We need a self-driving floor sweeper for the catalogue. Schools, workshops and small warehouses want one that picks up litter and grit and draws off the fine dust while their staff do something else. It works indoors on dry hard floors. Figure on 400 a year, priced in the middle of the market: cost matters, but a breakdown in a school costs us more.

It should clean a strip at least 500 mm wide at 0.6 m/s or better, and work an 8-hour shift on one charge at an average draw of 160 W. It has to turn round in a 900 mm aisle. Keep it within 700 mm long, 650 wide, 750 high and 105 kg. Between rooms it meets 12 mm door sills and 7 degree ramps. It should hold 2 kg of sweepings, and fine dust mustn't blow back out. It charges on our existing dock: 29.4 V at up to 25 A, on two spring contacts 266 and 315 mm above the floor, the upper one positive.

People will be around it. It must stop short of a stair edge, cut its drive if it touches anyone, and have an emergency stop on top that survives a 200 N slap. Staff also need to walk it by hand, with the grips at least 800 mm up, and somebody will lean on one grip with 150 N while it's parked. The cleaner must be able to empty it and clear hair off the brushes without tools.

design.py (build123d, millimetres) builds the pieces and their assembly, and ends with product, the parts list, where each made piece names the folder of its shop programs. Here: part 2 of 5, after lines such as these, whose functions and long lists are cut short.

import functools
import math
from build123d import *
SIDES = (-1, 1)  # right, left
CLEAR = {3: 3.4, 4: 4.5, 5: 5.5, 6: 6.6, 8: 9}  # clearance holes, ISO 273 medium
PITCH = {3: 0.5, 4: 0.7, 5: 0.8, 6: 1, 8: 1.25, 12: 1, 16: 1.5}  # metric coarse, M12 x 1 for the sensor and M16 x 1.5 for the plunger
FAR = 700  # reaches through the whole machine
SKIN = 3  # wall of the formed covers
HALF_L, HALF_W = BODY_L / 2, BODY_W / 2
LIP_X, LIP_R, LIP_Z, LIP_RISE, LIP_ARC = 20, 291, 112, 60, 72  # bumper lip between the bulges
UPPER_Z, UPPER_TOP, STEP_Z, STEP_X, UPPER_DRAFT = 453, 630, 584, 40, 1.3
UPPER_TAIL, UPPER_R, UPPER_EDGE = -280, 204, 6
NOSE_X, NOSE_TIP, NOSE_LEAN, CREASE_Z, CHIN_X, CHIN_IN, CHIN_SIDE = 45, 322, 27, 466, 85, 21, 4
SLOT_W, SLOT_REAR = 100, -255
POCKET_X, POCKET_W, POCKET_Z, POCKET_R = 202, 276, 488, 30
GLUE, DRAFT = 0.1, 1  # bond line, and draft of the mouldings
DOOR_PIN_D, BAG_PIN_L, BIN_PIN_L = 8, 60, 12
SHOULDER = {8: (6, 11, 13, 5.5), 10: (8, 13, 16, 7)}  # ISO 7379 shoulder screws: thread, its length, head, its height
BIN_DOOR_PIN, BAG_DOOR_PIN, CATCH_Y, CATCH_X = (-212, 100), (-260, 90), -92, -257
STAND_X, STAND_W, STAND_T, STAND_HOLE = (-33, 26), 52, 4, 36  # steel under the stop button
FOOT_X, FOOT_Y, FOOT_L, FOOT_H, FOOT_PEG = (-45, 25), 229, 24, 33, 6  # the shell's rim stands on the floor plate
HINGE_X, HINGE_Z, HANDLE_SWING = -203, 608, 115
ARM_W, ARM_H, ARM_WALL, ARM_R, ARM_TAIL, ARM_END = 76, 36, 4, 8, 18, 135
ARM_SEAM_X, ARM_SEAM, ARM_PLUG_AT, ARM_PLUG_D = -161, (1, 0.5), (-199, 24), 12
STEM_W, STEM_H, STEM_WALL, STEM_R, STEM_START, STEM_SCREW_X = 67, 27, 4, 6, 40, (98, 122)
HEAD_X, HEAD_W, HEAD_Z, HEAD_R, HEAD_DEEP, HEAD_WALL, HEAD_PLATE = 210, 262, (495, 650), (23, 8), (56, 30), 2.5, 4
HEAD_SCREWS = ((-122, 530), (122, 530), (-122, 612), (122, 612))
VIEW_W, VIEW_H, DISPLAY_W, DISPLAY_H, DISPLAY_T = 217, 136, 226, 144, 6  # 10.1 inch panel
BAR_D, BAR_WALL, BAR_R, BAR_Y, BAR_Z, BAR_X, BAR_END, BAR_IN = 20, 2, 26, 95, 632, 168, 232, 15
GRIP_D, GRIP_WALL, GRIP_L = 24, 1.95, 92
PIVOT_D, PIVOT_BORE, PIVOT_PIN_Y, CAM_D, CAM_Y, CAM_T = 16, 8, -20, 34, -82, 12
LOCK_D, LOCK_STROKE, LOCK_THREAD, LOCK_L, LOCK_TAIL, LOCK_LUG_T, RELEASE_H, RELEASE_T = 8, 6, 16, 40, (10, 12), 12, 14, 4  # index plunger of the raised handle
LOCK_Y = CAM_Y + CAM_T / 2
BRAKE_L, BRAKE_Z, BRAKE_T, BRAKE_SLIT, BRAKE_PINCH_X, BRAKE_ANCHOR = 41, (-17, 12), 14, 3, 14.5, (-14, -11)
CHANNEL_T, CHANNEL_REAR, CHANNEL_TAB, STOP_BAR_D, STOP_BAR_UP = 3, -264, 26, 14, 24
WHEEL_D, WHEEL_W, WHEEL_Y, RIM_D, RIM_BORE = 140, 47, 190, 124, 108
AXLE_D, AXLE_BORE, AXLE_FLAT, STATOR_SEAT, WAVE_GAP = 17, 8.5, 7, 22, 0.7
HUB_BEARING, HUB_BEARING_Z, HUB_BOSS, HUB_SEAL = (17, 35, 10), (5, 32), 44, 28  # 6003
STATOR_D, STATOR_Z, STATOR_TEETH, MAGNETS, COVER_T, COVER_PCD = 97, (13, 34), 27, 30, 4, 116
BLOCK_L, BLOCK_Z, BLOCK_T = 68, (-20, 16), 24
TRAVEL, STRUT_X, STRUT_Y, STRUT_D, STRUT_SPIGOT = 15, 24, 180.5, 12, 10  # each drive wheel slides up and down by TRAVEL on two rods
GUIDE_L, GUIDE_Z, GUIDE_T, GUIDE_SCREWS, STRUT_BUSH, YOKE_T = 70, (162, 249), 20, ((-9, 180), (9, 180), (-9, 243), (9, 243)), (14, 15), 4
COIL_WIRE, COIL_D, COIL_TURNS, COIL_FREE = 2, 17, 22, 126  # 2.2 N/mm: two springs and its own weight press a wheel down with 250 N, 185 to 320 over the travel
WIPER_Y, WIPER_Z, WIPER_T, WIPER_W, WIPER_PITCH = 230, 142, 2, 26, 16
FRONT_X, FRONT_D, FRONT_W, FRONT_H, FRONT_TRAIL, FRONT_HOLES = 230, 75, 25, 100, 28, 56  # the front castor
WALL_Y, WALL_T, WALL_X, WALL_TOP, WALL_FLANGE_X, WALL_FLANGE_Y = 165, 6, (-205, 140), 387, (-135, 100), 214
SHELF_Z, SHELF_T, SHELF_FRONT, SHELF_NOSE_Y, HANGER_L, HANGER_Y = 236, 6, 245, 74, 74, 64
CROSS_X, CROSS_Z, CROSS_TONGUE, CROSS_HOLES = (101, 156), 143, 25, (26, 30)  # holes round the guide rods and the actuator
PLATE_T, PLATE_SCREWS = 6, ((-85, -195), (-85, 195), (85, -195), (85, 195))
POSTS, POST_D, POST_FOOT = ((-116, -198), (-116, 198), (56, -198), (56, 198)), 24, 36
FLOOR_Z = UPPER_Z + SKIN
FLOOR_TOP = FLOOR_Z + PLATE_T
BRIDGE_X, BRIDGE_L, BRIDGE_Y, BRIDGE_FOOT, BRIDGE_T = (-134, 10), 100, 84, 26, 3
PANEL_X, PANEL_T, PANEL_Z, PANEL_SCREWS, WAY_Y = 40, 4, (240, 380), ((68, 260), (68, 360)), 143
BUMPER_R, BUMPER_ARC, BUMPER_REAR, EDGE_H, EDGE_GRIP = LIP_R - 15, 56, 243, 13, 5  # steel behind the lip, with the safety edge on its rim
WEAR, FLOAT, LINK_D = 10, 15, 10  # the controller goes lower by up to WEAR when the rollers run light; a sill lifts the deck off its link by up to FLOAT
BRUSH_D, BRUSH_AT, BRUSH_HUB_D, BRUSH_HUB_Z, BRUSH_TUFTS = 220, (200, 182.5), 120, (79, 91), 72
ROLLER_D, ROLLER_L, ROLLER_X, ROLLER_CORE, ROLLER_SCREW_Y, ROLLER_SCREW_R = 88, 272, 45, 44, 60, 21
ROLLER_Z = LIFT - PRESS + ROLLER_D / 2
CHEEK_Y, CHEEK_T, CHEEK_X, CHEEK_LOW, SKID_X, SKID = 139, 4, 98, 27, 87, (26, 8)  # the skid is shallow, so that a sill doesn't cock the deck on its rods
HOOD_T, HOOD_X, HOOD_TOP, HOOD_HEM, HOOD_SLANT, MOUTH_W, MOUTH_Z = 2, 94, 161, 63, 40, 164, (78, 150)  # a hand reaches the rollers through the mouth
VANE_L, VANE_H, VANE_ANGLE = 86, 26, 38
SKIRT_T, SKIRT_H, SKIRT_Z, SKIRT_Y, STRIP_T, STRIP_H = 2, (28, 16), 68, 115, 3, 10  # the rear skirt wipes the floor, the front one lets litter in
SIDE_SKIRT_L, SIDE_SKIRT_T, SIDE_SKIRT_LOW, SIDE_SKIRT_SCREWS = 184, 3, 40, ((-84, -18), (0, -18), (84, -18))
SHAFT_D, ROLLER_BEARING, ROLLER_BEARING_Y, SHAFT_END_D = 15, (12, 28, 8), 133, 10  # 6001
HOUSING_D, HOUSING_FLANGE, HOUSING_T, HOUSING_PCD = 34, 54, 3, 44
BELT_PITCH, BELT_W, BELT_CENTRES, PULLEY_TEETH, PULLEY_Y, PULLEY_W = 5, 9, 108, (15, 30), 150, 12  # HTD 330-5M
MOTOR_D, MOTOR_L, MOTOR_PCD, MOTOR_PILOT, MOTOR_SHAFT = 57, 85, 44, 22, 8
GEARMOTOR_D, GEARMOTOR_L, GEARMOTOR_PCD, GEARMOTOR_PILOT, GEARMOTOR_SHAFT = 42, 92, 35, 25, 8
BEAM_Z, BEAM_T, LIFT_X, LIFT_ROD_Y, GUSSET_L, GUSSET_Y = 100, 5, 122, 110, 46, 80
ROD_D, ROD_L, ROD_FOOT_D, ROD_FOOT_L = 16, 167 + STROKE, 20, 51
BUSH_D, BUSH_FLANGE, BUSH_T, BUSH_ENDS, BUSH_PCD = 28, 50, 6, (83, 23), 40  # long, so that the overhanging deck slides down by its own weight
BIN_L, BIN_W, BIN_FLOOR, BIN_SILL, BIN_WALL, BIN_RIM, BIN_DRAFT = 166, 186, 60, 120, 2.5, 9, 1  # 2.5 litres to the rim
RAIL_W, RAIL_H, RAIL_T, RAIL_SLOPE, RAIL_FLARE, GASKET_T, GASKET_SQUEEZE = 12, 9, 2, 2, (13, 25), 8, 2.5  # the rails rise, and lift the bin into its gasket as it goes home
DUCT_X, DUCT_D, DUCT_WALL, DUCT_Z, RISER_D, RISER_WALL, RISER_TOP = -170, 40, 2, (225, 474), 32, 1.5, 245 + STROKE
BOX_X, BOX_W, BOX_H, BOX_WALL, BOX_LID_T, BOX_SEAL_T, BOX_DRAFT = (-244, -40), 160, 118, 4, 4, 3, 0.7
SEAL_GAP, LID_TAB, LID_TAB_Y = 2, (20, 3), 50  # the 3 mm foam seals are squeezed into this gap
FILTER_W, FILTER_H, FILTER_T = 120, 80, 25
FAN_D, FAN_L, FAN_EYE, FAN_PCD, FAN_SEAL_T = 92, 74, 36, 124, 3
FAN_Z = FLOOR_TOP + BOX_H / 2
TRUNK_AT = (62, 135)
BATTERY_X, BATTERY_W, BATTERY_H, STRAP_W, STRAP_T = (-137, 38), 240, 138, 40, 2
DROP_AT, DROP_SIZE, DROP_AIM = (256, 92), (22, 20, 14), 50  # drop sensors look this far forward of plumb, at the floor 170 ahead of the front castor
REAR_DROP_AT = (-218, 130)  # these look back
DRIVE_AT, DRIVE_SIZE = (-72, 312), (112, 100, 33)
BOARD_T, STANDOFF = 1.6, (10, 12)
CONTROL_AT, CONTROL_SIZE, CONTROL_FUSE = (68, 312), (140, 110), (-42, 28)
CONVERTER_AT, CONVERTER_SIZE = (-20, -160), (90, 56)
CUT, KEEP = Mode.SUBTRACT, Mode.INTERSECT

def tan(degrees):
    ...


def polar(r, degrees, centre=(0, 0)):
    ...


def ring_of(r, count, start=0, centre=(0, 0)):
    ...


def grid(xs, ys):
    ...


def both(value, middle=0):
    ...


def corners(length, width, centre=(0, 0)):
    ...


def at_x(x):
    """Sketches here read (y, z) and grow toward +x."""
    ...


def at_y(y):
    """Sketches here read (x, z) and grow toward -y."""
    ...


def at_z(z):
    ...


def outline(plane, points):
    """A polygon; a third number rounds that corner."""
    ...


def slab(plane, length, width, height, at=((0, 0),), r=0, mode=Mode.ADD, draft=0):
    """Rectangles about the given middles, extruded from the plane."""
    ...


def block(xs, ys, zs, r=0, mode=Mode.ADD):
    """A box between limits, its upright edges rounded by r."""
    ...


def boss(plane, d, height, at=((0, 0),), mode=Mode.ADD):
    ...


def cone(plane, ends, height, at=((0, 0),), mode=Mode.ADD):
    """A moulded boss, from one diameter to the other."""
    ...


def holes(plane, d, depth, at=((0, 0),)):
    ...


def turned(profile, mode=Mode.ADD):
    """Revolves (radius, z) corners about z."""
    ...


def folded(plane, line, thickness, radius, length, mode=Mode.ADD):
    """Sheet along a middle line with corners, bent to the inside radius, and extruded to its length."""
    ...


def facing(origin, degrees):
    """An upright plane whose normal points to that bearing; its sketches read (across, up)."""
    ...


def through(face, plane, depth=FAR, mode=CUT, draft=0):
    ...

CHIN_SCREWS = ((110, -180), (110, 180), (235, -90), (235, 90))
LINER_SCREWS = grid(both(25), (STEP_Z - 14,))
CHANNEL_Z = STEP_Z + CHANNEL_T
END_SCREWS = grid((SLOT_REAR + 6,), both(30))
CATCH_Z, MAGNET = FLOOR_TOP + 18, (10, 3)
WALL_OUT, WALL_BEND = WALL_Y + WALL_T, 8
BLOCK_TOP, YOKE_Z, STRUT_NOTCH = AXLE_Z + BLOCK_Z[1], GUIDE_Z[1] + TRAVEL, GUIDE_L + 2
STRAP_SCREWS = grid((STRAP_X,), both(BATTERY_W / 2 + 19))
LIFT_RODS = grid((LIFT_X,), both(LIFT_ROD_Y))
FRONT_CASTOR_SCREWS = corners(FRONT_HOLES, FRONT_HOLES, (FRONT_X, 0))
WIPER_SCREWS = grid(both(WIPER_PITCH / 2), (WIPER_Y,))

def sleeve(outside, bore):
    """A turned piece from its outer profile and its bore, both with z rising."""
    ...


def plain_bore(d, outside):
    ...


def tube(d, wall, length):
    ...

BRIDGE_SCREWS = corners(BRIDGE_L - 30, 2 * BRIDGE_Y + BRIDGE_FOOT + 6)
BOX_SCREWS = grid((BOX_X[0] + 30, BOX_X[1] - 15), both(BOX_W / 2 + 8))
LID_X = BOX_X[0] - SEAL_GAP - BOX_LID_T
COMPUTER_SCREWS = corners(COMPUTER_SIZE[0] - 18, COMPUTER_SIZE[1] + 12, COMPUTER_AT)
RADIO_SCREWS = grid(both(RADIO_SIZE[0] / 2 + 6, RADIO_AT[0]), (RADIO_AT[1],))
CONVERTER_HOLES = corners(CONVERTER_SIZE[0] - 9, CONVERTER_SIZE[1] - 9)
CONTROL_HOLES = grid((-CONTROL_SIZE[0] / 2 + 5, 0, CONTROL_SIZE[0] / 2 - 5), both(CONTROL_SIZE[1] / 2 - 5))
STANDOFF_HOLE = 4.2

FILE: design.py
@functools.cache
def make_floor_plate():
    x, y, r = UPPER_TAIL + UPPER_R, HALF_W - UPPER_R, UPPER_R - 5
    with BuildSketch(at_z(FLOOR_Z)) as plan:
        with BuildLine():
            Line((x - r, 0), (x - r, y))
            RadiusArc((x - r, y), (x, y + r), r)
            Line((x, y + r), (NOSE_X, y + r))
            Line((NOSE_X, y + r), (CHIN_X, y + r - 10))
            ThreePointArc((CHIN_X, y + r - 10), (230, 150), (290, 0))
            mirror(about=Plane.XZ)
        make_face()
    tab = CATCH_X + PLATE_T / 2
    with BuildPart() as plate:
        extrude(plan.sketch, amount=PLATE_T, dir=(0, 0, 1))
        block((UPPER_TAIL, tab + 12), both(16, CATCH_Y), (0, FAR), mode=CUT)
        folded(at_y(CATCH_Y + 10), [(tab + 12, FLOOR_Z + PLATE_T / 2), (tab, FLOOR_Z + PLATE_T / 2), (tab, CATCH_Z + 8)], PLATE_T, PLATE_T, 20)  # strike of the door's magnet
        block((UPPER_TAIL, BAG_DOOR_PIN[0] + 23), (BAG_DOOR_PIN[1] + 8, BAG_DOOR_PIN[1] + 25), (0, FAR), r=2, mode=CUT)  # the door's heel swings in here
        face = at_z(FLOOR_Z)
        holes(face, CLEAR[6], PLATE_T, POSTS)
        holes(face, DUCT_D + 1, PLATE_T, [(DUCT_X, 0)])
        holes(face, DUCT_D - 2 * DUCT_WALL, PLATE_T, [TRUNK_AT])
        slab(face, 60, 6, PLATE_T, grid((10,), range(-66, 67, 12)), r=3, mode=CUT)  # exhaust
        holes(face, 5, PLATE_T, [(x + u, v) for x in BRIDGE_X for u, v in BRIDGE_SCREWS])
        holes(face, 4, PLATE_T, [*BOX_SCREWS, *COMPUTER_SCREWS, *RADIO_SCREWS, *CHIN_SCREWS])
        holes(face, STANDOFF_HOLE, PLATE_T, [(CONVERTER_AT[0] + u, CONVERTER_AT[1] + v) for u, v in CONVERTER_HOLES])
        holes(face, SHOULDER[DOOR_PIN_D][0], PLATE_T, [BAG_DOOR_PIN])
        holes(face, CLEAR[FOOT_PEG], PLATE_T, grid(FOOT_X, both(FOOT_Y)))
        slab(face, PLATE_T, LID_TAB[0] + 1, PLATE_T, grid((LID_X - 0.1 + PLATE_T / 2,), both(LID_TAB_Y)), mode=CUT)  # the dust box's lid hooks in here
    return plate.part


@functools.cache
def make_stop_stand():
    """Welded to the floor plate, close under the shell: it takes the blow on the stop button."""
    (leg, tip), top = STAND_X, UPPER_TOP - SKIN - FLOOR_TOP - STAND_T / 2
    with BuildPart() as stand:
        folded(at_y(STAND_W / 2), [(leg, 0), (leg, top), (tip, top)], STAND_T, STAND_T, STAND_W)
        holes(Plane.XY, STAND_HOLE, FAR)
    return stand.part


@functools.cache
def make_bridge():
    leg, foot, top = BRIDGE_Y + BRIDGE_T / 2, BRIDGE_T / 2, STEP_Z - FLOOR_TOP - BRIDGE_T / 2
    half = [(leg, top), (leg, foot), (leg + BRIDGE_FOOT, foot)]
    with BuildPart() as bridge:
        folded(at_x(-BRIDGE_L / 2), [(-y, z) for y, z in half[::-1]] + half, BRIDGE_T, BRIDGE_T, BRIDGE_L)
        holes(Plane.XY, CLEAR[5], BRIDGE_T, BRIDGE_SCREWS)
    return bridge.part


DRIVE_SCREWS = corners(DRIVE_SIZE[0] - 70, DRIVE_SIZE[1] + 12, DRIVE_AT)


@functools.cache
def make_electronics_panel():
    web, wing = PANEL_X + PANEL_T / 2, WALL_Y - PANEL_T / 2
    front = PANEL_SCREWS[0][0] + 10
    with BuildPart() as panel:
        folded(at_z(PANEL_Z[0]), [(front, -wing), (web, -wing), (web, wing), (front, wing)], PANEL_T, PANEL_T, PANEL_Z[1] - PANEL_Z[0])
        face = at_x(PANEL_X)
        holes(at_y(FAR / 2), 4, FAR, PANEL_SCREWS)
        slab(face, 11, 100, PANEL_T, grid(both(WAY_Y), (305,)), r=5.5, mode=CUT)  # ways for the cables
        holes(face, 4, PANEL_T, DRIVE_SCREWS)
        holes(face, STANDOFF_HOLE, PANEL_T, [(CONTROL_AT[0] + u, CONTROL_AT[1] + v) for u, v in CONTROL_HOLES])
    return panel.part


@functools.cache
def make_battery_strap():
    leg, foot, top = BATTERY_W / 2 + STRAP_T + 1, STRAP_T / 2, BATTERY_H + 2 + STRAP_T / 2
    half = [(leg, top), (leg, foot), (leg + 26, foot)]
    with BuildPart() as strap:
        folded(at_x(-STRAP_W / 2), [(-y, z) for y, z in half[::-1]] + half, STRAP_T, STRAP_T, STRAP_W)
        holes(Plane.XY, CLEAR[5], STRAP_T, [(0, y) for _, y in STRAP_SCREWS])
    return strap.part


@functools.cache
def make_battery_pad():
    with BuildPart() as pad:
        slab(Plane.XY, STRAP_W, BATTERY_W - 20, 3, r=4)
    return pad.part


# ---------------------------------------------------------------- hub motors

AXLE_START = WALL_OUT - WHEEL_Y
AXLE_STEPS = (HUB_BEARING_Z[0] + HUB_BEARING[2], HUB_BEARING_Z[1], HUB_BEARING_Z[1] + HUB_BEARING[2])
AXLE_R, AXLE_SHOULDER = AXLE_D / 2 - 0.01, AXLE_STEPS[0] + WAVE_GAP  # the standing inner rings slide on, and a wave washer takes up the stack; the turning outer rings are pressed in
AXLE_PROFILE = [
    (AXLE_D / 2 - 0.5, AXLE_START), (AXLE_R, AXLE_START + 0.5), (AXLE_R, AXLE_SHOULDER),
    (STATOR_SEAT / 2 - 0.3, AXLE_SHOULDER), (STATOR_SEAT / 2 + 0.02, AXLE_SHOULDER + 0.3), (STATOR_SEAT / 2 + 0.02, AXLE_STEPS[1] - 0.5), (STATOR_SEAT / 2 - 0.5, AXLE_STEPS[1]),
    (AXLE_R, AXLE_STEPS[1]), (AXLE_R, AXLE_STEPS[2] - 0.5), (AXLE_D / 2 - 0.5, AXLE_STEPS[2]),
]  # fmt: skip
AXLE_BORE_END, AXLE_EXIT_Z, AXLE_EXIT_W, AXLE_FLAT_Z = 27, (17, 29), 8, (AXLE_START + 3, AXLE_START + 15)


@functools.cache
def make_hub_axle():
    with BuildPart() as axle:
        turned(AXLE_PROFILE + [(0, AXLE_STEPS[2]), (0, AXLE_BORE_END + AXLE_BORE * 0.3), (AXLE_BORE / 2, AXLE_BORE_END), (AXLE_BORE / 2, AXLE_START)])
        block((AXLE_FLAT, AXLE_D), both(AXLE_D), AXLE_FLAT_Z, mode=CUT)  # flat for the set screw
        slab(at_x(0), AXLE_EXIT_W, AXLE_EXIT_Z[1] - AXLE_EXIT_Z[0], AXLE_D, [(0, sum(AXLE_EXIT_Z) / 2)], r=AXLE_EXIT_W, mode=CUT)  # the leads come out here
    return axle.part


RIM_Z = (COVER_T, WHEEL_W - 3)
RIM_PROFILE = [(RIM_D / 2 - 0.5, RIM_Z[0]), (RIM_D / 2, RIM_Z[0] + 0.5), (RIM_D / 2, RIM_Z[1] - 0.5), (RIM_D / 2 - 0.5, RIM_Z[1])]
RIM_INSIDE = [(RIM_BORE / 2 + 0.5, RIM_Z[0]), (RIM_BORE / 2, RIM_Z[0] + 0.5), (RIM_BORE / 2, RIM_Z[1] - 0.5), (RIM_BORE / 2 + 0.5, RIM_Z[1])]
COVER_SCREWS, RIM_HOLE = ring_of(COVER_PCD / 2, 6), (8, 10)


@functools.cache
def make_hub_rim():
    with BuildPart() as rim:
        turned(RIM_PROFILE + RIM_INSIDE[::-1])
        holes(at_z(RIM_Z[0]), 3, RIM_HOLE[0], COVER_SCREWS)
        holes(at_z(RIM_Z[0]), 3 - PITCH[3], RIM_HOLE[1], COVER_SCREWS)
    return rim.part


SEAT_R = HUB_BEARING[1] / 2 - 0.01
COVER_PROFILE = [(RIM_D / 2 - 0.5, 0), (RIM_D / 2, 0.5), (RIM_D / 2, COVER_T), (RIM_BORE / 2 - 0.02, COVER_T), (RIM_BORE / 2 - 0.02, COVER_T + 2), (RIM_BORE / 2 - 0.5, COVER_T + 2.5), (HUB_BOSS / 2, COVER_T + 2.5), (HUB_BOSS / 2, AXLE_STEPS[0] - 0.5), (HUB_BOSS / 2 - 0.5, AXLE_STEPS[0])]
COVER_INSIDE = [(HUB_SEAL / 2, 0), (HUB_SEAL / 2, HUB_BEARING_Z[0]), (SEAT_R, HUB_BEARING_Z[0]), (SEAT_R, AXLE_STEPS[0] - 0.5), (SEAT_R + 0.5, AXLE_STEPS[0])]


@functools.cache
def make_hub_cover():
    with BuildPart() as cover:
        turned(COVER_PROFILE + COVER_INSIDE[::-1])
        with Locations(Plane.YX):
            with Locations(*[(y, x) for x, y in COVER_SCREWS]):
                CounterSinkHole(CLEAR[3] / 2, 3.4, counter_sink_angle=90)
    return cover.part


CAP_STEP = RIM_Z[1] - 4
CAP_PROFILE = [(HUB_BOSS / 2 - 0.5, AXLE_STEPS[1]), (HUB_BOSS / 2, AXLE_STEPS[1] + 0.5), (HUB_BOSS / 2, CAP_STEP), (RIM_BORE / 2 - 0.5, CAP_STEP), (RIM_BORE / 2 + 0.045, CAP_STEP + 0.5), (RIM_BORE / 2 + 0.045, RIM_Z[1]), (RIM_D / 2, RIM_Z[1]), (RIM_D / 2, WHEEL_W - 1), (RIM_D / 2 - 1, WHEEL_W)]
CAP_INSIDE = [(SEAT_R + 0.5, AXLE_STEPS[1]), (SEAT_R, AXLE_STEPS[1] + 0.5), (SEAT_R, AXLE_STEPS[2]), (HUB_SEAL / 2, AXLE_STEPS[2]), (HUB_SEAL / 2, AXLE_STEPS[2] + 1.5), (0, AXLE_STEPS[2] + 1.5)]


@functools.cache
def make_hub_cap():
    return sleeve(CAP_PROFILE + [(0, WHEEL_W)], CAP_INSIDE)


@functools.cache
def make_tyre():
    with BuildPart() as tyre:
        turned([(RIM_D / 2 + 0.05, 1), (WHEEL_D / 2, 1, 4), (WHEEL_D / 2, WHEEL_W - 1, 4), (RIM_D / 2 + 0.05, WHEEL_W - 1)])
    return tyre.part


@functools.cache
def make_stator():
    low, high = STATOR_Z
    with BuildPart() as stator:
        turned([(STATOR_SEAT / 2, 16), (17, 16), (17, 22), (25, 22), (25, low), (32, low), (32, high), (25, high), (25, 28), (17, 28), (17, 31), (STATOR_SEAT / 2, 31)])
        with PolarLocations(0, STATOR_TEETH):
            with Locations((39, 0, (low + high) / 2)):
                Box(13, 6.6, high - low + 8)  # coil
                Box(17, 4, high - low)
            with Locations((STATOR_D / 2 - 1.2, 0, (low + high) / 2)):
                Box(2, 9, high - low)  # pole shoe
        block((0, 18), both(4), (16, 31), mode=CUT)  # gap for the leads
    return stator.part


@functools.cache
def make_magnet_ring():
    low, high = STATOR_Z
    with BuildPart() as ring:
        boss(at_z(low), RIM_BORE - GLUE, high - low)
        holes(at_z(low), RIM_BORE - 4, high - low)
        with Locations((0, 0, (low + high) / 2)):
            with PolarLocations(STATOR_D / 2 + 2.4, MAGNETS):
                Box(3.4, 9, high - low)
    return ring.part


STRUTS = grid(both(STRUT_X), (STRUT_Y,))


@functools.cache
def make_axle_block():
    """About the axle, z outward from the wall's inner face."""
    with BuildPart() as clamp:
        slab(Plane.XY, BLOCK_L, BLOCK_Z[1] - BLOCK_Z[0], BLOCK_T, [(0, sum(BLOCK_Z) / 2)], r=1.5)
        with Locations((0, 0, BLOCK_T)):
            CounterSinkHole(AXLE_D / 2, AXLE_D / 2 + 0.5, counter_sink_angle=90)
        holes(Plane.XZ, 8, -BLOCK_Z[0], [(0, STRUT_Y - WALL_Y)])
        with Locations(Plane.XZ.offset(-BLOCK_Z[1]) * Rot(0, 180, 0)):
            with Locations(*[(x, y - WALL_Y) for x, y in STRUTS]):
                CounterSinkHole(STRUT_SPIGOT / 2, STRUT_SPIGOT / 2 + 0.3, counter_sink_angle=90)
    return clamp.part


STRUT_R, STRUT_L, STRUT_THREAD = STRUT_D / 2 - 0.01, YOKE_Z - BLOCK_TOP, 16
STRUT_FOOT = BLOCK_Z[0] - BLOCK_Z[1] + 0.5  # short of the block's underside, so that the screw draws the shoulder tight
STRUT_PROFILE = [(STRUT_SPIGOT / 2 - 0.5, STRUT_FOOT), (STRUT_SPIGOT / 2 - 0.01, STRUT_FOOT + 0.5), (STRUT_SPIGOT / 2 - 0.01, 0), (STRUT_R, 0), (STRUT_R, STRUT_L - 0.5), (STRUT_D / 2 - 0.5, STRUT_L)]


@functools.cache
def make_strut_rod():
    return sleeve(STRUT_PROFILE, tapped_end(6, STRUT_FOOT, 1, STRUT_THREAD) + tapped_end(6, STRUT_L, -1, STRUT_THREAD)[::-1])


@functools.cache
def make_strut_guide():
    """z runs outward from the wall, y up from the floor."""
    with BuildPart() as guide:
        slab(Plane.XY, GUIDE_L, GUIDE_Z[1] - GUIDE_Z[0], GUIDE_T, [(0, sum(GUIDE_Z) / 2)], r=1.5)
        holes(Plane.XY, 6, GUIDE_T, GUIDE_SCREWS)
        holes(at_y(GUIDE_Z[1]), STRUT_BUSH[0], FAR, [(x, y - WALL_OUT) for x, y in STRUTS])
    return guide.part


@functools.cache
def make_strut_spring():
    return tube(COIL_D, COIL_WIRE, GUIDE_Z[0] - BLOCK_TOP)


@functools.cache
def make_strut_yoke():
    """The left one. It ties the rods, stops the wheel's drop on the guide, and carries the wheel brush."""
    side = [(BLOCK_L / 2, WALL_OUT + 1, 3), (BLOCK_L / 2, STRUT_Y + 10, 5), (WIPER_PITCH / 2 + 6, WIPER_Y + 6, 4)]
    with BuildPart() as yoke:
        through(outline(Plane.XY, side + [(-p[0], *p[1:]) for p in side[::-1]]), Plane.XY, YOKE_T, Mode.ADD)
        holes(Plane.XY, CLEAR[6], YOKE_T, STRUTS)
        holes(Plane.XY, CLEAR[3], YOKE_T, WIPER_SCREWS)
    return yoke.part


@functools.cache
def make_castor_hanger():
    """Welded under the shelf's nose; the front castor is screwed to its web."""
    rear, web, top = FRONT_X - HANGER_L / 2, FRONT_H + SHELF_T / 2, SHELF_Z - SHELF_T
    with BuildPart() as hanger:
        folded(at_x(rear), [(-HANGER_Y, top), (-HANGER_Y, web), (HANGER_Y, web), (HANGER_Y, top)], SHELF_T, SHELF_T, HANGER_L)
        through(outline(Plane.XY, [(SHELF_FRONT - 5, top), (rear + HANGER_L, top), (rear + HANGER_L, web + 40)]), at_y(FAR / 2))
        holes(at_z(FRONT_H), 6, SHELF_T, FRONT_CASTOR_SCREWS)
    return hanger.part


@functools.cache
def make_cross_member():
    """Welded between the walls, with its tongue between the hanger's legs: it takes the blows of sills on the front castor, and those on the bumper."""
    (rear, front), neck, tongue, shoulder = CROSS_X, HANGER_Y + 1.5 * SHELF_T, HANGER_Y - SHELF_T / 2 - 0.5, FRONT_X - HANGER_L / 2
    side = [(rear, WALL_Y), (WALL_X[1], WALL_Y), (front, WALL_Y + WALL_X[1] - front, 10), (front, neck, 10), (shoulder, neck, 3), (shoulder, tongue), (shoulder + CROSS_TONGUE, tongue, 3)]
    with BuildPart() as member:
        face = at_z(CROSS_Z)
        extrude(outline(face, side + [(p[0], -p[1], *p[2:]) for p in side[::-1]]), amount=SHELF_T, dir=(0, 0, 1))
        holes(face, CROSS_HOLES[0], SHELF_T, LIFT_RODS)
        holes(face, CROSS_HOLES[1], SHELF_T, [(LIFT_X, 0)])
    return member.part


DROPS = grid(DROP_AT[:1], both(DROP_AT[1]))
REAR_DROPS = grid(REAR_DROP_AT[:1], both(REAR_DROP_AT[1]))
DROP_SCREWS = grid((0,), both(6))


@functools.cache
def make_bumper_plate():
    """Welded to the hanger's front edge. The shell's lip yields onto the safety edge, and this plate takes the blow."""
    tips, front, notch = [polar(BUMPER_R, way * BUMPER_ARC / 2, (LIP_X, 0)) for way in SIDES], FRONT_X + HANGER_L / 2, HANGER_Y + SHELF_T
    side = [(BUMPER_REAR, tips[1][1] - 10), (BUMPER_REAR, notch), (front, notch)]
    with BuildPart() as plate:
        with BuildSketch(at_z(FRONT_H)):
            with BuildLine():
                ThreePointArc(tips[0], (LIP_X + BUMPER_R, 0), tips[1])
                Polyline(tips[1], *side, *[(x, -y) for x, y in side[::-1]], tips[0])
            make_face()
        extrude(amount=SHELF_T, dir=(0, 0, 1))
        holes(at_z(FRONT_H), CLEAR[3], SHELF_T, [(x + u, y + v) for x, y in DROPS for u, v in DROP_SCREWS])
    return plate.part


ROD_PROFILE = [(ROD_FOOT_D / 2 - 0.5, 0), (ROD_FOOT_D / 2, 0.5), (ROD_FOOT_D / 2, ROD_FOOT_L), (ROD_D / 2 - 0.02, ROD_FOOT_L), (ROD_D / 2 - 0.02, ROD_L - 1), (ROD_D / 2 - 1, ROD_L)]
ROD_THREAD = 18


def tapped_end(size, z, way, depth):
    """Profile of a blind tapped hole that enters an end face at z."""
    core = round(size - PITCH[size], 1)
    floor = depth + 2 * PITCH[size]
    return [(size / 2, z), (size / 2, z + way * depth), (core / 2, z + way * depth), (core / 2, z + way * floor), (0, z + way * (floor + 0.3 * core))]


@functools.cache
def make_guide_rod():
    return sleeve(ROD_PROFILE, tapped_end(8, 0, 1, ROD_THREAD) + tapped_end(8, ROD_L, -1, ROD_THREAD)[::-1])


BUSH_Z = (-BUSH_ENDS[0] - BUSH_T / 2, BUSH_ENDS[1] + BUSH_T / 2)
BUSH_PROFILE = [(BUSH_D / 2 - 0.5, BUSH_Z[0]), (BUSH_D / 2, BUSH_Z[0] + 0.5), (BUSH_D / 2, -BUSH_T / 2), (BUSH_FLANGE / 2, -BUSH_T / 2), (BUSH_FLANGE / 2, BUSH_T / 2), (BUSH_D / 2, BUSH_T / 2), (BUSH_D / 2, BUSH_Z[1] - 0.5), (BUSH_D / 2 - 0.5, BUSH_Z[1])]
BUSH_BORE = ROD_D + 0.1


@functools.cache
def make_guide_bush():
    with BuildPart() as bush:
        turned(BUSH_PROFILE + plain_bore(BUSH_BORE, BUSH_PROFILE)[::-1])
        holes(at_z(-BUSH_T / 2), CLEAR[4], BUSH_T, ring_of(BUSH_PCD / 2, 3))
    return bush.part


# ---------------------------------------------------------------- brush deck

HOUSING_SCREWS = ring_of(HOUSING_PCD / 2, 3, 90)
MOTOR_AT = (ROLLER_X, BELT_CENTRES)
MOTOR_SCREWS = ring_of(MOTOR_PCD / 2, 4)  # all four lie clear of the belt
GEARMOTOR_SCREWS = ring_of(GEARMOTOR_PCD / 2, 4, 45)
BRUSHES = grid((BRUSH_AT[0],), both(BRUSH_AT[1]))
SKIRT_SCREWS = grid(both(SKIRT_Y), (SKIRT_Z,))
BIN_X = -HOOD_X - BIN_L / 2
ROOF_Z = HOOD_TOP - 3 * HOOD_T
RAIL_Y = BIN_W / 2 + 1 + RAIL_W


@functools.cache
def make_deck_cheek():
    """About the middle between the rollers; the lobe carries the motor."""
    top, lobe = HOOD_TOP - ROLLER_Z + 4, MOTOR_D / 2 + 2
    with BuildPart() as cheek:
        skid = [(SKID_X, -CHEEK_LOW, 8), (SKID_X + SKID[0], SKID[1] - CHEEK_LOW, 3), (CHEEK_X, 0, 3)]  # rides up on a sill
        edge = [*[(-p[0], *p[1:]) for p in skid[::-1]], *skid, (CHEEK_X, top, 8), (ROLLER_X + lobe, top, 5), (ROLLER_X + lobe, BELT_CENTRES + lobe, 25), (ROLLER_X - lobe, BELT_CENTRES + lobe, 25), (ROLLER_X - lobe, top, 5), (-CHEEK_X, top, 8)]
        extrude(outline(Plane.XY, edge), amount=CHEEK_T, dir=(0, 0, 1))
        for x in both(ROLLER_X):
            holes(Plane.XY, HOUSING_D + 0.3, CHEEK_T, [(x, 0)])
            slab(Plane.XY, SHAFT_D + 2, CHEEK_LOW, CHEEK_T, [(x, -CHEEK_LOW)], mode=CUT)  # the shaft goes in here
            holes(Plane.XY, 4, CHEEK_T, [(x + u, v) for u, v in HOUSING_SCREWS])
        holes(Plane.XY, 4, CHEEK_T, SIDE_SKIRT_SCREWS)
        slab(Plane.XY, MOTOR_PILOT + 0.4, MOTOR_PILOT + 3.4, CHEEK_T, [MOTOR_AT], r=MOTOR_PILOT, mode=CUT)
        slab(Plane.XY, CLEAR[4], CLEAR[4] + 3, CHEEK_T, [(ROLLER_X + u, BELT_CENTRES + v) for u, v in MOTOR_SCREWS], r=3, mode=CUT)  # slots tension the belt
    return cheek.part


@functools.cache
def make_roller_hood():
    x, top = HOOD_X - HOOD_T / 2, HOOD_TOP - HOOD_T / 2
    with BuildPart() as hood:
        folded(at_y(CHEEK_Y), [(x, HOOD_HEM), (x, top - HOOD_SLANT), (x - HOOD_SLANT, top), (-x, top), (-x, HOOD_HEM)], HOOD_T, HOOD_T, 2 * CHEEK_Y)
        slab(at_x(-HOOD_X), MOUTH_W, MOUTH_Z[1] - MOUTH_Z[0], HOOD_T, [(0, sum(MOUTH_Z) / 2)], r=5, mode=CUT)
        holes(at_x(-HOOD_X), CLEAR[4], 2 * HOOD_X, SKIRT_SCREWS)
    return hood.part


@functools.cache
def make_guide_vane():
    """Under the hood's top, from the edge of the mouth to the cheek: it leads in what the roller's end throws."""
    with BuildPart() as vane:
        block((0, VANE_L), (-VANE_H, 0), (-HOOD_T / 2, HOOD_T / 2), r=2)
    return vane.part


@functools.cache
def make_brush_beam():
    x, y = BRUSH_AT
    r = GEARMOTOR_D / 2 + 5
    side = [(HOOD_X, CHEEK_Y - 5), (CHEEK_X + 8, CHEEK_Y - 5, 3), (x - 12, y + r, 20), (x + r, y + r, r - 1), (x + r, y - r + 2, 20), (HOOD_X + GUSSET_L, LIFT_ROD_Y - 12, 20)]
    with BuildPart() as beam:
        face = at_z(BEAM_Z - BEAM_T)
        extrude(outline(face, side + [(p[0], -p[1], *p[2:]) for p in side[::-1]]), amount=BEAM_T, dir=(0, 0, 1))
        holes(face, CLEAR[8], BEAM_T, LIFT_RODS)
        holes(face, LINK_D + 0.6, BEAM_T, [(LIFT_X, 0)])
        holes(face, GEARMOTOR_PILOT + 0.3, BEAM_T, BRUSHES)
        holes(face, CLEAR[4], BEAM_T, [(x + u, y + v) for x, y in BRUSHES for u, v in GEARMOTOR_SCREWS])
    return beam.part


@functools.cache
def make_beam_gusset():
    """Braces the beam against the hood's front wall and slope; about the corner between beam and hood."""
    knee, rise = HOOD_TOP - BEAM_Z - HOOD_SLANT - HOOD_T / 2 * (1 - tan(22.5)), HOOD_SLANT - 6
    with BuildPart() as gusset:
        through(outline(Plane.XY, [(0, 0), (GUSSET_L, 0), (GUSSET_L, 8, 4), (8 - rise, knee + rise + 4, 4), (-rise, knee + rise), (0, knee)]), Plane.XY, CHEEK_T, Mode.ADD)
    return gusset.part


@functools.cache
def make_bin_roof():
    rear, half = -HOOD_X - BIN_L - 6, RAIL_Y + 4
    with BuildPart() as roof:
        through(outline(Plane.XY, [(-HOOD_X, -half, 3), (-HOOD_X, half, 3), (rear, half, 18), (rear, -half, 18)]), at_z(ROOF_Z), HOOD_T, Mode.ADD)
        holes(at_z(0), RISER_D - 2 * RISER_WALL, FAR, [(DUCT_X, 0)])
    return roof.part


RAIL_L = BIN_L - 16
BIN_TOP = ROOF_Z - GASKET_T + GASKET_SQUEEZE


RAIL_FRAME = Pos(-HOOD_X, 0, ROOF_Z - RAIL_H) * Rot(0, -RAIL_SLOPE, 0)  # on the ledges, where they would meet the hood


@functools.cache
def make_bin_rail(side):
    """In RAIL_FRAME. Its ledge ends in a flare, and its upright is cut to meet the roof."""
    wall, ledge, (reach, angle) = RAIL_Y - RAIL_T / 2, RAIL_W - 2 * RAIL_T - 1, RAIL_FLARE
    knee = (-RAIL_L - 4, -RAIL_T / 2)
    with BuildPart() as rail:
        folded(at_x(-RAIL_L), [(RAIL_Y - RAIL_W, -RAIL_T / 2), (wall, -RAIL_T / 2), (wall, 2 * RAIL_H)], RAIL_T, RAIL_T, RAIL_L - 4)
        split(bisect_by=Plane(RAIL_FRAME.inverse() * Pos(0, 0, ROOF_Z)), keep=Keep.BOTTOM)
        folded(at_y(RAIL_Y - RAIL_W + ledge), [(-RAIL_L, -RAIL_T / 2), knee, polar(reach, 180 + angle, knee)], RAIL_T, RAIL_T, ledge)
        if side < 0:
            mirror(about=Plane.XZ, mode=Mode.REPLACE)
    return rail.part


GASKET_SIDE = [(2 - BIN_L / 2, BIN_W / 2 - 2, 6), (BIN_L / 2 - 6, BIN_W / 2 - 2), (BIN_L / 2 - 6, BIN_W / 2 + 6), (-BIN_L / 2 - 6, BIN_W / 2 + 6, 8)]
GASKET_OUTLINE = GASKET_SIDE + [(p[0], -p[1], *p[2:]) for p in GASKET_SIDE[::-1]]


@functools.cache
def make_bin_gasket():
    with BuildPart() as gasket:
        through(outline(Plane.XY, GASKET_OUTLINE), Plane.XY, GASKET_T, Mode.ADD)
    return gasket.part


def bin_body(inset):
    with BuildPart() as body:
        with BuildSketch():
            RectangleRounded(BIN_L - 2 * inset, BIN_W - 2 * inset, 10 - inset)
        extrude(amount=BIN_FLOOR + inset - BIN_TOP, taper=BIN_DRAFT)
        fillet(body.faces().sort_by(Axis.Z)[0].edges(), 5 - inset)
    return body.part


@functools.cache
def make_litter_bin():
    """About the middle of its rim; the rollers throw through the notch in its front wall."""
    with BuildPart() as tray:
        add(bin_body(0))
        block((-BIN_L / 2 - 6, BIN_L / 2), both(BIN_W / 2 + BIN_RIM), (-BIN_WALL, 0), r=8)
        block((-BIN_L / 2 - 16, -BIN_L / 2 + 6), both(35), (-BIN_WALL, 0), r=6)  # finger pull
        add(bin_body(BIN_WALL), mode=CUT)
        with BuildPart():  # wedge runners under the rim; turned round, the bin jams 100 short of home
            slab(at_z(-BIN_WALL), BIN_L - 14, BIN_WALL, -RAIL_H, grid((-2,), both(BIN_W / 2 + BIN_RIM - BIN_WALL / 2)), draft=BIN_DRAFT)
            split(bisect_by=Plane(Pos(-BIN_X, 0, -BIN_TOP) * RAIL_FRAME))
            split(bisect_by=Plane((BIN_L / 2 - 10, 0, -BIN_WALL), z_dir=(-tan(RAIL_FLARE[1]), 0, 1)))
        sill = BIN_SILL - BIN_TOP
        through(outline(Plane.XY, [(-MOUTH_W / 2 + 2, sill, 4), (MOUTH_W / 2 - 2, sill, 4), (MOUTH_W / 2, 1), (-MOUTH_W / 2, 1)]), at_x(BIN_L / 2 - 6))
    return tray.part


@functools.cache
def make_riser():
    return tube(RISER_D, RISER_WALL, RISER_TOP - ROOF_Z - HOOD_T)


@functools.cache
def make_skirt(height):
    with BuildPart() as skirt:
        slab(Plane.XY, 2 * CHEEK_Y - 2, height, SKIRT_T, [(0, STRIP_H / 2 - height / 2)], r=1)
        holes(Plane.XY, CLEAR[4], SKIRT_T, grid(both(SKIRT_Y), (0,)))
    return skirt.part


SIDE_SKIRT_TOP, SIDE_SKIRT_BAY = SIDE_SKIRT_SCREWS[0][1] + 7, HOUSING_FLANGE / 2 + 1

SIDE_SKIRT_HALF = [
    (SIDE_SKIRT_L / 2, -SIDE_SKIRT_LOW, 2), (SIDE_SKIRT_L / 2, SIDE_SKIRT_TOP, 2), (ROLLER_X + SIDE_SKIRT_BAY, SIDE_SKIRT_TOP, 2), (ROLLER_X + SIDE_SKIRT_BAY, -SIDE_SKIRT_BAY, 8),
    (ROLLER_X - SIDE_SKIRT_BAY, -SIDE_SKIRT_BAY, 8), (ROLLER_X - SIDE_SKIRT_BAY, SIDE_SKIRT_TOP, 2),
]  # fmt: skip
SIDE_SKIRT_OUTLINE = SIDE_SKIRT_HALF + [(-p[0], *p[1:]) for p in SIDE_SKIRT_HALF[::-1]]


@functools.cache
def make_side_skirt():
    """Shuts the gap under a cheek; its three tabs rise between and outside the bearing housings."""
    with BuildPart() as skirt:
        through(outline(Plane.XY, SIDE_SKIRT_OUTLINE), Plane.XY, SIDE_SKIRT_T, Mode.ADD)
        holes(Plane.XY, CLEAR[4], SIDE_SKIRT_T, SIDE_SKIRT_SCREWS)
    return skirt.part


@functools.cache
def make_skirt_strip():
    with BuildPart() as strip:
        slab(Plane.XY, 2 * CHEEK_Y - 12, STRIP_H, STRIP_T, r=2)
        holes(Plane.XY, 4, STRIP_T, grid(both(SKIRT_Y), (0,)))
    return strip.part


JOURNAL_R, JOURNAL_END, SHAFT_END = ROLLER_BEARING[0] / 2 + 0.004, ROLLER_BEARING_Y + ROLLER_BEARING[2], PULLEY_Y + PULLEY_W
SHAFT_PROFILE = [
    (JOURNAL_R - 0.5, -JOURNAL_END), (JOURNAL_R, -JOURNAL_END + 0.5), (JOURNAL_R, -ROLLER_BEARING_Y), (SHAFT_D / 2, -ROLLER_BEARING_Y), (SHAFT_D / 2, ROLLER_BEARING_Y),
    (JOURNAL_R, ROLLER_BEARING_Y), (JOURNAL_R, PULLEY_Y - 0.5), (JOURNAL_R - 0.5, PULLEY_Y), (SHAFT_END_D / 2 - 0.01, PULLEY_Y), (SHAFT_END_D / 2 - 0.01, SHAFT_END - 0.5), (SHAFT_END_D / 2 - 0.5, SHAFT_END),
]  # fmt: skip
FLAT, SHAFT_FLAT_Y, ROLLER_SCREWS = 1, PULLEY_Y + 2, grid((0,), both(ROLLER_SCREW_Y))


@functools.cache
def make_roller_shaft():
    with BuildPart() as shaft:
        turned(SHAFT_PROFILE + [(0, SHAFT_END), (0, -JOURNAL_END)])
        block((SHAFT_END_D / 2 - FLAT, SHAFT_D), both(SHAFT_D), (SHAFT_FLAT_Y, SHAFT_END), mode=CUT)
        holes(at_x(-SHAFT_D), 5, 2 * SHAFT_D, ROLLER_SCREWS)
    return shaft.part


HOUSING_Z = (ROLLER_BEARING_Y - CHEEK_Y, CHEEK_T + HOUSING_T)
HOUSING_PROFILE = [(HOUSING_D / 2 - 0.5, HOUSING_Z[0]), (HOUSING_D / 2, HOUSING_Z[0] + 0.5), (HOUSING_D / 2, CHEEK_T), (HOUSING_FLANGE / 2, CHEEK_T), (HOUSING_FLANGE / 2, HOUSING_Z[1] - 0.5), (HOUSING_FLANGE / 2 - 0.5, HOUSING_Z[1])]
HOUSING_SEAT_R, HOUSING_FLOOR = ROLLER_BEARING[1] / 2 + 0.02, JOURNAL_END - CHEEK_Y + 0.5  # the bearing finds its place, then retaining compound holds it
HOUSING_INSIDE = [(HOUSING_SEAT_R + 0.5, HOUSING_Z[0]), (HOUSING_SEAT_R, HOUSING_Z[0] + 0.5), (HOUSING_SEAT_R, HOUSING_FLOOR), (10, HOUSING_FLOOR), (10, HOUSING_Z[1])]


@functools.cache
def make_bearing_housing():
    with BuildPart() as housing:
        turned(HOUSING_PROFILE + HOUSING_INSIDE[::-1])
        holes(at_z(CHEEK_T), CLEAR[4], HOUSING_T, HOUSING_SCREWS)
    return housing.part


# ---------------------------------------------------------------- air path

BOX_LID_SCREWS = grid(both(BOX_W / 2 - 12), (FLOOR_TOP + BOX_H + 4,))
FAN_SCREWS = ring_of(FAN_PCD / 2, 4, 45)
FAN_BOSSES = [(y, FAN_Z + z) for y, z in FAN_SCREWS]
FILTER_X, BOX_FOOT = BOX_X[1] - BOX_WALL - 8, 3


@functools.cache
def make_duct():
    return tube(DUCT_D, DUCT_WALL, DUCT_Z[1] - DUCT_Z[0])


def box_body(inset):
    """It narrows toward the front for the long core, and upward for the mould; the underside is flat."""
    with BuildPart() as body:
        sections = []
        for x in (BOX_X[0], BOX_X[1] - inset):
            lean = (x - BOX_X[0]) * tan(BOX_DRAFT) + inset
            half, floor, top, low = BOX_W / 2 - lean, FLOOR_TOP + lean * bool(inset), FLOOR_TOP + BOX_H - lean, 2 * bool(inset)
            shoulder = half - (top - floor) * tan(BOX_DRAFT)
            sections.append(outline(at_x(x), [(-half, floor, low), (half, floor, low), (shoulder, top, 6 - inset), (-shoulder, top, 6 - inset)]))
        loft(sections, ruled=True)
    return body.part


def box_relief():
    """Cores out the underside between the walls, so that the floor stays even as it rises."""
    rear, front, half = BOX_X[0], BOX_X[1] - BOX_WALL, BOX_W / 2 - BOX_WALL - 3
    with BuildPart() as relief:
        through(outline(Plane.XY, [(rear, FLOOR_TOP), (front, FLOOR_TOP), (front, FLOOR_TOP + (front - rear) * tan(BOX_DRAFT))]), at_y(half), 2 * half, Mode.ADD)
    return relief.part


@functools.cache
def make_dust_box():
    rear, front = BOX_X
    wall = Plane((front - BOX_WALL, 0, FAN_Z), x_dir=(0, -1, 0), z_dir=(-1, 0, 0))
    seat = front - BOX_WALL - FILTER_X
    with BuildPart() as box:
        add(box_body(0))
        slab(at_z(FLOOR_TOP), 16, 22, BOX_FOOT, [(x, y - math.copysign(3, y)) for x, y in BOX_SCREWS], r=2)
        slab(at_z(FLOOR_TOP + BOX_H - 2), 16, 8.6, 10.3, [(rear + 1, y) for y, _ in BOX_LID_SCREWS], r=2, draft=BOX_DRAFT)  # ears for the lid's inserts
        block((-FAR, rear), both(FAR), (0, FAR), mode=CUT)
        add(box_body(BOX_WALL), mode=CUT)
        add(box_relief(), mode=CUT)
        for grow, height in ((-0.3, seat + 10), (-10, seat)):  # frame and shoulder of the filter
            with BuildPart():
                slab(wall, FILTER_W + grow + 4, FILTER_H + grow + 4, height, r=2, draft=BOX_DRAFT)
                slab(wall, FILTER_W + grow, FILTER_H + grow, height, mode=CUT, draft=-BOX_DRAFT)
        cone(wall, (6.6, 6.2), seat - 0.5, FAN_SCREWS)
        holes(at_x(front - 8.5), 2.8, 8.5, FAN_BOSSES)
        holes(at_x(FILTER_X), FAN_EYE, 20, [(0, FAN_Z)])
        holes(at_x(rear), 5, 7.5, BOX_LID_SCREWS)  # the inserts stand proud by the gap of the seal, and the lid stops on them
        holes(at_z(FLOOR_TOP), CLEAR[4], BOX_FOOT, BOX_SCREWS)
        holes(at_z(FLOOR_TOP), DUCT_D + 2 * GLUE, 6, [(DUCT_X, 0)])
    return box.part


LID_HOLES = [(y, z - FAN_Z) for y, z in BOX_LID_SCREWS]


@functools.cache
def make_dust_box_lid():
    with BuildPart() as lid:
        slab(Plane.XY, BOX_W + 2, BOX_H - 0.4, BOX_LID_T, r=2)
        boss(Plane.XY, 16, BOX_LID_T, LID_HOLES)
        slab(Plane.XY, LID_TAB[0], 2 * LID_TAB[1], BOX_LID_T, grid(both(LID_TAB_Y), (-BOX_H / 2,)), r=1)
        holes(Plane.XY, CLEAR[4], BOX_LID_T, LID_HOLES)
    return lid.part


@functools.cache
def make_lid_seal():
    with BuildPart() as seal:
        slab(Plane.XY, BOX_W + 2, BOX_H, BOX_SEAL_T, r=2)
        slab(Plane.XY, BOX_W - 14, BOX_H - 14, BOX_SEAL_T, r=4, mode=CUT)
    return seal.part


@functools.cache
def make_fan_seal():
    return tube(FAN_EYE + 24, 12, FAN_SEAL_T)


MUFFLER_T, MUFFLER_HOLE = 20, (15, 14)


@functools.cache
def make_exhaust_foam():
    with BuildPart() as foam:
        slab(Plane.XY, 2 * BRIDGE_Y, STEP_Z - BRIDGE_T - FLOOR_TOP, MUFFLER_T, r=BRIDGE_T)
        holes(Plane.XY, 16, MUFFLER_T, [MUFFLER_HOLE])
    return foam.part


# ---------------------------------------------------------------- handle

CHANNEL_Y = SLOT_W / 2 + CHANNEL_T
STOP_BAR_AT = polar(STOP_BAR_UP, HANDLE_SWING, polar(ARM_H / 2 + STOP_BAR_D / 2, HANDLE_SWING + 90, (HINGE_X, HINGE_Z)))
PIVOT_BUSH_D, LUG_X, LUG_H, LUG_T = PIVOT_D + 4, CAM_D / 2 + 4, 24, 5
PLUNGER_X = HINGE_X + CAM_D / 2 + 1
RELEASE_X = PLUNGER_X + LOCK_L + LOCK_TAIL[0]


@functools.cache
def make_handle_channel():
    top, wall, floor = UPPER_TOP - SKIN, CHANNEL_Y - CHANNEL_T / 2, STEP_Z + CHANNEL_T / 2
    end, tab = STEP_X + top - CHANNEL_Z - 14, POCKET_X - CHANNEL_T / 2
    with BuildPart() as channel:
        folded(at_x(CHANNEL_REAR), [(-wall, top), (-wall, floor), (wall, floor), (wall, top)], CHANNEL_T, CHANNEL_T, end - CHANNEL_REAR)
        through(outline(Plane.XY, [(STEP_X - 4, top), (end, top), (end, CHANNEL_Z + 10)]), at_y(FAR / 2))
        folded(at_y(SLOT_W / 2 - CHANNEL_T - 1), [(end, floor), (tab, floor), (tab, CHANNEL_Z - CHANNEL_TAB)], CHANNEL_T, CHANNEL_T, SLOT_W - 2 * CHANNEL_T - 2)
        block(both(26, HINGE_X), both(ARM_W / 2 + 1.5), (0, CHANNEL_Z), r=3, mode=CUT)  # the arm's tail swings through
        holes(at_y(FAR / 2), PIVOT_BUSH_D, FAR, [(HINGE_X, HINGE_Z)])
        holes(at_y(FAR / 2), CLEAR[6], FAR, [STOP_BAR_AT])
        holes(at_y(FAR / 2), CLEAR[5], FAR, [(HINGE_X + BRAKE_ANCHOR[0], HINGE_Z + BRAKE_ANCHOR[1])])  # the brake's screw, and the way for its key
        slab(at_y(-SLOT_W / 2), 27, RELEASE_H + 1, CHANNEL_T, [(RELEASE_X + 5.5, HINGE_Z)], r=2, mode=CUT)  # the lock's release comes through here
        holes(at_x(POCKET_X - CHANNEL_T), 3, CHANNEL_T, LINER_SCREWS)
        holes(at_z(STEP_Z), 3, CHANNEL_T, END_SCREWS)
    return channel.part


@functools.cache
def make_sensor_lug():
    with BuildPart() as lug:
        block((-LUG_H / 2, -LOCK_Y - CHANNEL_Y), both(LUG_H / 2), (0, LUG_T), r=1)
        holes(Plane.XY, 12, LUG_T)
    return lug.part


@functools.cache
def make_lock_lug():
    """Welded to the channel's wall and the bridge's top."""
    with BuildPart() as lug:
        block((-LOCK_THREAD - 5, -LOCK_Y - CHANNEL_Y), (STEP_Z - HINGE_Z, LOCK_THREAD + 2), (0, LOCK_LUG_T), r=1.5)
        holes(Plane.XY, LOCK_THREAD, LOCK_LUG_T)
    return lug.part


@functools.cache
def make_lock_release():
    """Reaches from the plunger's tail into the channel."""
    with BuildPart() as tab:
        block((-RELEASE_H / 2 - 1, -LOCK_Y - ARM_W / 2 - 2), both(RELEASE_H / 2), (0, RELEASE_T), r=4)
        holes(Plane.XY, CLEAR[5], RELEASE_T)
    return tab.part


@functools.cache
def make_handle_brake():
    """A slit block that pinches the pivot shaft with about 15 N m, so that the handle doesn't drop on its way.."""
    with BuildPart() as brake:
        block(both(BRAKE_L / 2), BRAKE_Z, (0, BRAKE_T), r=3)
        holes(Plane.XY, PIVOT_D - 0.02, BRAKE_T)
        block((0, BRAKE_L), both(BRAKE_SLIT / 2), (0, BRAKE_T), mode=CUT)
        holes(Plane.XY, 5, BRAKE_T, [BRAKE_ANCHOR])
        holes(at_y(BRAKE_Z[1]), CLEAR[5], BRAKE_Z[1], [(BRAKE_PINCH_X, BRAKE_T / 2)])
        holes(at_y(0), 5, -BRAKE_Z[0], [(BRAKE_PINCH_X, BRAKE_T / 2)])
    return brake.part


STOP_BAR_THREAD = 12
STOP_BAR_PROFILE = [(STOP_BAR_D / 2 - 0.5, 0), (STOP_BAR_D / 2, 0.5), (STOP_BAR_D / 2, SLOT_W - 0.5), (STOP_BAR_D / 2 - 0.5, SLOT_W)]


@functools.cache
def make_stop_bar():
    return sleeve(STOP_BAR_PROFILE, tapped_end(6, 0, 1, STOP_BAR_THREAD) + tapped_end(6, SLOT_W, -1, STOP_BAR_THREAD)[::-1])


PIVOT_BUSH_BORE = PIVOT_D + 0.1
PIVOT_BUSH_PROFILE = [(13, ARM_W / 2 + 0.2), (13, SLOT_W / 2), (PIVOT_BUSH_D / 2 + 0.02, SLOT_W / 2), (PIVOT_BUSH_D / 2 + 0.02, CHANNEL_Y - 0.5), (PIVOT_BUSH_D / 2 - 0.5, CHANNEL_Y)]


@functools.cache
def make_pivot_bush():
    return sleeve(PIVOT_BUSH_PROFILE, plain_bore(PIVOT_BUSH_BORE, PIVOT_BUSH_PROFILE))


PIVOT_END, PIVOT_BORE_END, PIVOT_WINDOW = CHANNEL_Y + 4, -4, (0, 16)
PIVOT_PROFILE = [(CAM_D / 2 - 0.5, CAM_Y), (CAM_D / 2, CAM_Y + 0.5), (CAM_D / 2, CAM_Y + CAM_T), (PIVOT_D / 2 + 1, CAM_Y + CAM_T), (PIVOT_D / 2 - 0.02, CAM_Y + CAM_T + 1), (PIVOT_D / 2 - 0.02, PIVOT_END - 0.5), (PIVOT_D / 2 - 0.5, PIVOT_END)]
NOTCH_R, NOTCH_W, NOTCH_CORNER = CAM_D / 2 - LOCK_STROKE - 1.5, LOCK_D + 0.3, 2  # the plunger drops in here when the handle is raised
TARGET_R, TARGET_ANGLE = CAM_D / 2 - 4, HANDLE_SWING + 180  # this flat faces the mode sensor when the handle is raised
PIVOT_PIN = (6, ARM_H)


def pivot_window():
    with BuildSketch() as window:
        with Locations((0, sum(PIVOT_WINDOW) / 2)):
            SlotCenterToCenter(PIVOT_WINDOW[1] - PIVOT_WINDOW[0], PIVOT_BORE - 1, rotation=90)
    return window.sketch


@functools.cache
def make_pivot_shaft():
    """z runs to the left, x along the stowed arm.."""
    with BuildPart() as shaft:
        turned(PIVOT_PROFILE + [(PIVOT_BORE / 2, PIVOT_END), (PIVOT_BORE / 2, PIVOT_BORE_END), (0, PIVOT_BORE_END - 0.3 * PIVOT_BORE), (0, CAM_Y)])
        slab(at_z(CAM_Y).rotated((0, 0, HANDLE_SWING)), CAM_D, NOTCH_W, CAM_T, [(NOTCH_R + CAM_D / 2, 0)], r=NOTCH_CORNER, mode=CUT)
        slab(facing((*polar(TARGET_R, TARGET_ANGLE), CAM_Y), TARGET_ANGLE), CAM_D, 2 * CAM_T, CAM_D, mode=CUT)
        through(pivot_window(), at_x(0))  # the screen's cable leaves here
        holes(at_y(PIVOT_D), PIVOT_PIN[0] - 0.02, 2 * PIVOT_D, [(0, PIVOT_PIN_Y)])
    return shaft.part


def box_tube(width, height, wall, r, xs):
    slab(at_x(xs[0]), width, height, xs[1] - xs[0], r=r)
    slab(at_x(xs[0]), width - 2 * wall, height - 2 * wall, xs[1] - xs[0], r=r - wall, mode=CUT)


ARM_SCREWS = grid([x - HINGE_X for x in STEM_SCREW_X], (0,))
STEM_Y = (ARM_W - STEM_W) / 2 - ARM_WALL


@functools.cache
def make_handle_arm():
    with BuildPart() as arm:
        box_tube(ARM_W, ARM_H, ARM_WALL, ARM_R, (-ARM_TAIL, ARM_END - HINGE_X))
        holes(at_y(ARM_W), PIVOT_D, 2 * ARM_W)
        holes(at_z(-ARM_H), PIVOT_PIN[0], 2 * ARM_H, [(0, PIVOT_PIN_Y)])
        holes(at_y(ARM_W), CLEAR[4], ARM_W, ARM_SCREWS)
        holes(Plane.XY, ARM_PLUG_D, ARM_H, [(ARM_PLUG_AT[0] - HINGE_X, ARM_PLUG_AT[1])])  # to thread the screen's cable into the shaft
        slab(at_z(ARM_H / 2 - ARM_SEAM[1]), ARM_SEAM[0], ARM_W, ARM_SEAM[1], [(ARM_SEAM_X - HINGE_X, 0)], mode=CUT)  # seam ahead of the hinge
    return arm.part


@functools.cache
def make_arm_cap():
    with BuildPart() as plug:
        slab(at_x(-ARM_TAIL - 2), ARM_W, ARM_H, 2, r=ARM_R)
        box_tube(ARM_W - 2 * ARM_WALL - 2 * GLUE, ARM_H - 2 * ARM_WALL - 2 * GLUE, 2, ARM_R - ARM_WALL, (-ARM_TAIL, -ARM_TAIL + 8))
    return plug.part


@functools.cache
def make_handle_stem():
    with BuildPart() as stem:
        box_tube(STEM_W, STEM_H, STEM_WALL, STEM_R, (STEM_START - HINGE_X, HEAD_X - HINGE_X))
        holes(at_y(STEM_W), 4, STEM_W, ARM_SCREWS)
    return stem.part


HEAD_MIDDLE = sum(HEAD_Z) / 2
HEAD_TILT = math.degrees(math.atan2(HEAD_DEEP[0] - HEAD_DEEP[1], HEAD_Z[1] - HEAD_Z[0]))
SCREEN_FACE = Plane((HEAD_X + sum(HEAD_DEEP) / 2, 0, HEAD_MIDDLE), x_dir=(0, 1, 0), z_dir=(polar(1, HEAD_TILT)[0], 0, polar(1, HEAD_TILT)[1]))


def head_outline(inset):
    half, low, high = HEAD_W / 2 - inset, HEAD_Z[0] + inset, HEAD_Z[1] - inset
    return outline(Plane.XY, [(-half, low, HEAD_R[0] - inset), (half, low, HEAD_R[0] - inset), (half, high, HEAD_R[1] - inset), (-half, high, HEAD_R[1] - inset)])


@functools.cache
def make_head_plate():
    with BuildPart() as plate:
        through(head_outline(HEAD_WALL + 0.3), at_x(HEAD_X), HEAD_PLATE, Mode.ADD)
        holes(at_x(HEAD_X), BAR_D + 0.3, HEAD_PLATE, grid(both(BAR_Y), (BAR_Z,)))
        holes(at_x(HEAD_X), CLEAR[4], HEAD_PLATE, HEAD_SCREWS)
        holes(at_x(HEAD_X), 16, HEAD_PLATE, [(0, HINGE_Z)])
    return plate.part


def head_body(inset):
    with BuildPart() as body:
        through(head_outline(inset), at_x(HEAD_X), HEAD_DEEP[0] + 4, Mode.ADD, DRAFT)
        split(bisect_by=SCREEN_FACE.offset(-inset), keep=Keep.BOTTOM)
        if not inset:
            fillet(body.faces().sort_by(Axis.X)[-1].edges(), 3)
    return body.part


@functools.cache
def make_screen_housing():
    window = SCREEN_FACE.offset(-HEAD_WALL / 2).origin.Z
    with BuildPart() as housing:
        add(head_body(0))
        add(head_body(HEAD_WALL), mode=CUT)
        with BuildPart():  # screw posts
            cone(at_x(HEAD_X + HEAD_PLATE), (6, 7.4), HEAD_DEEP[0], HEAD_SCREWS)
            split(bisect_by=SCREEN_FACE.offset(-1), keep=Keep.BOTTOM)
        slab(at_x(HEAD_X), VIEW_W, VIEW_H * math.cos(math.radians(HEAD_TILT)), FAR, [(0, window)], r=2, mode=CUT)
        cone(at_x(HEAD_X + HEAD_PLATE), (2.9, 2.6), 11, HEAD_SCREWS, CUT)
    return housing.part


@functools.cache
def make_handle_bar():
    """From the head plate back along -x, and out along +y."""
    with BuildPart() as bar:
        with BuildLine():
            FilletPolyline((BAR_IN, 0), (BAR_X - HEAD_X, 0), (BAR_X - HEAD_X, BAR_END - BAR_Y), radius=BAR_R)
        with BuildSketch(at_x(BAR_IN)):
            Circle(BAR_D / 2)
            Circle(BAR_D / 2 - BAR_WALL, mode=CUT)
        sweep()
    return bar.part


@functools.cache
def make_grip():
    return tube(GRIP_D, GRIP_WALL, GRIP_L)


# ---------------------------------------------------------------- circuit boards


def bare_board(size, mounts):
    with BuildPart() as board:
        slab(Plane.XY, *size, BOARD_T, r=2)
        holes(Plane.XY, 3.2, BOARD_T, mounts)
    return board.part


@functools.cache
def make_control_board():
    with BuildPart() as board:
        add(bare_board(CONTROL_SIZE, CONTROL_HOLES))
        holes(Plane.XY, 2.4, BOARD_T, [CONTROL_FUSE])  # peg of the fuse holder
    return board.part


@functools.cache
def make_converter_board():
    return bare_board(CONVERTER_SIZE, CONVERTER_HOLES)
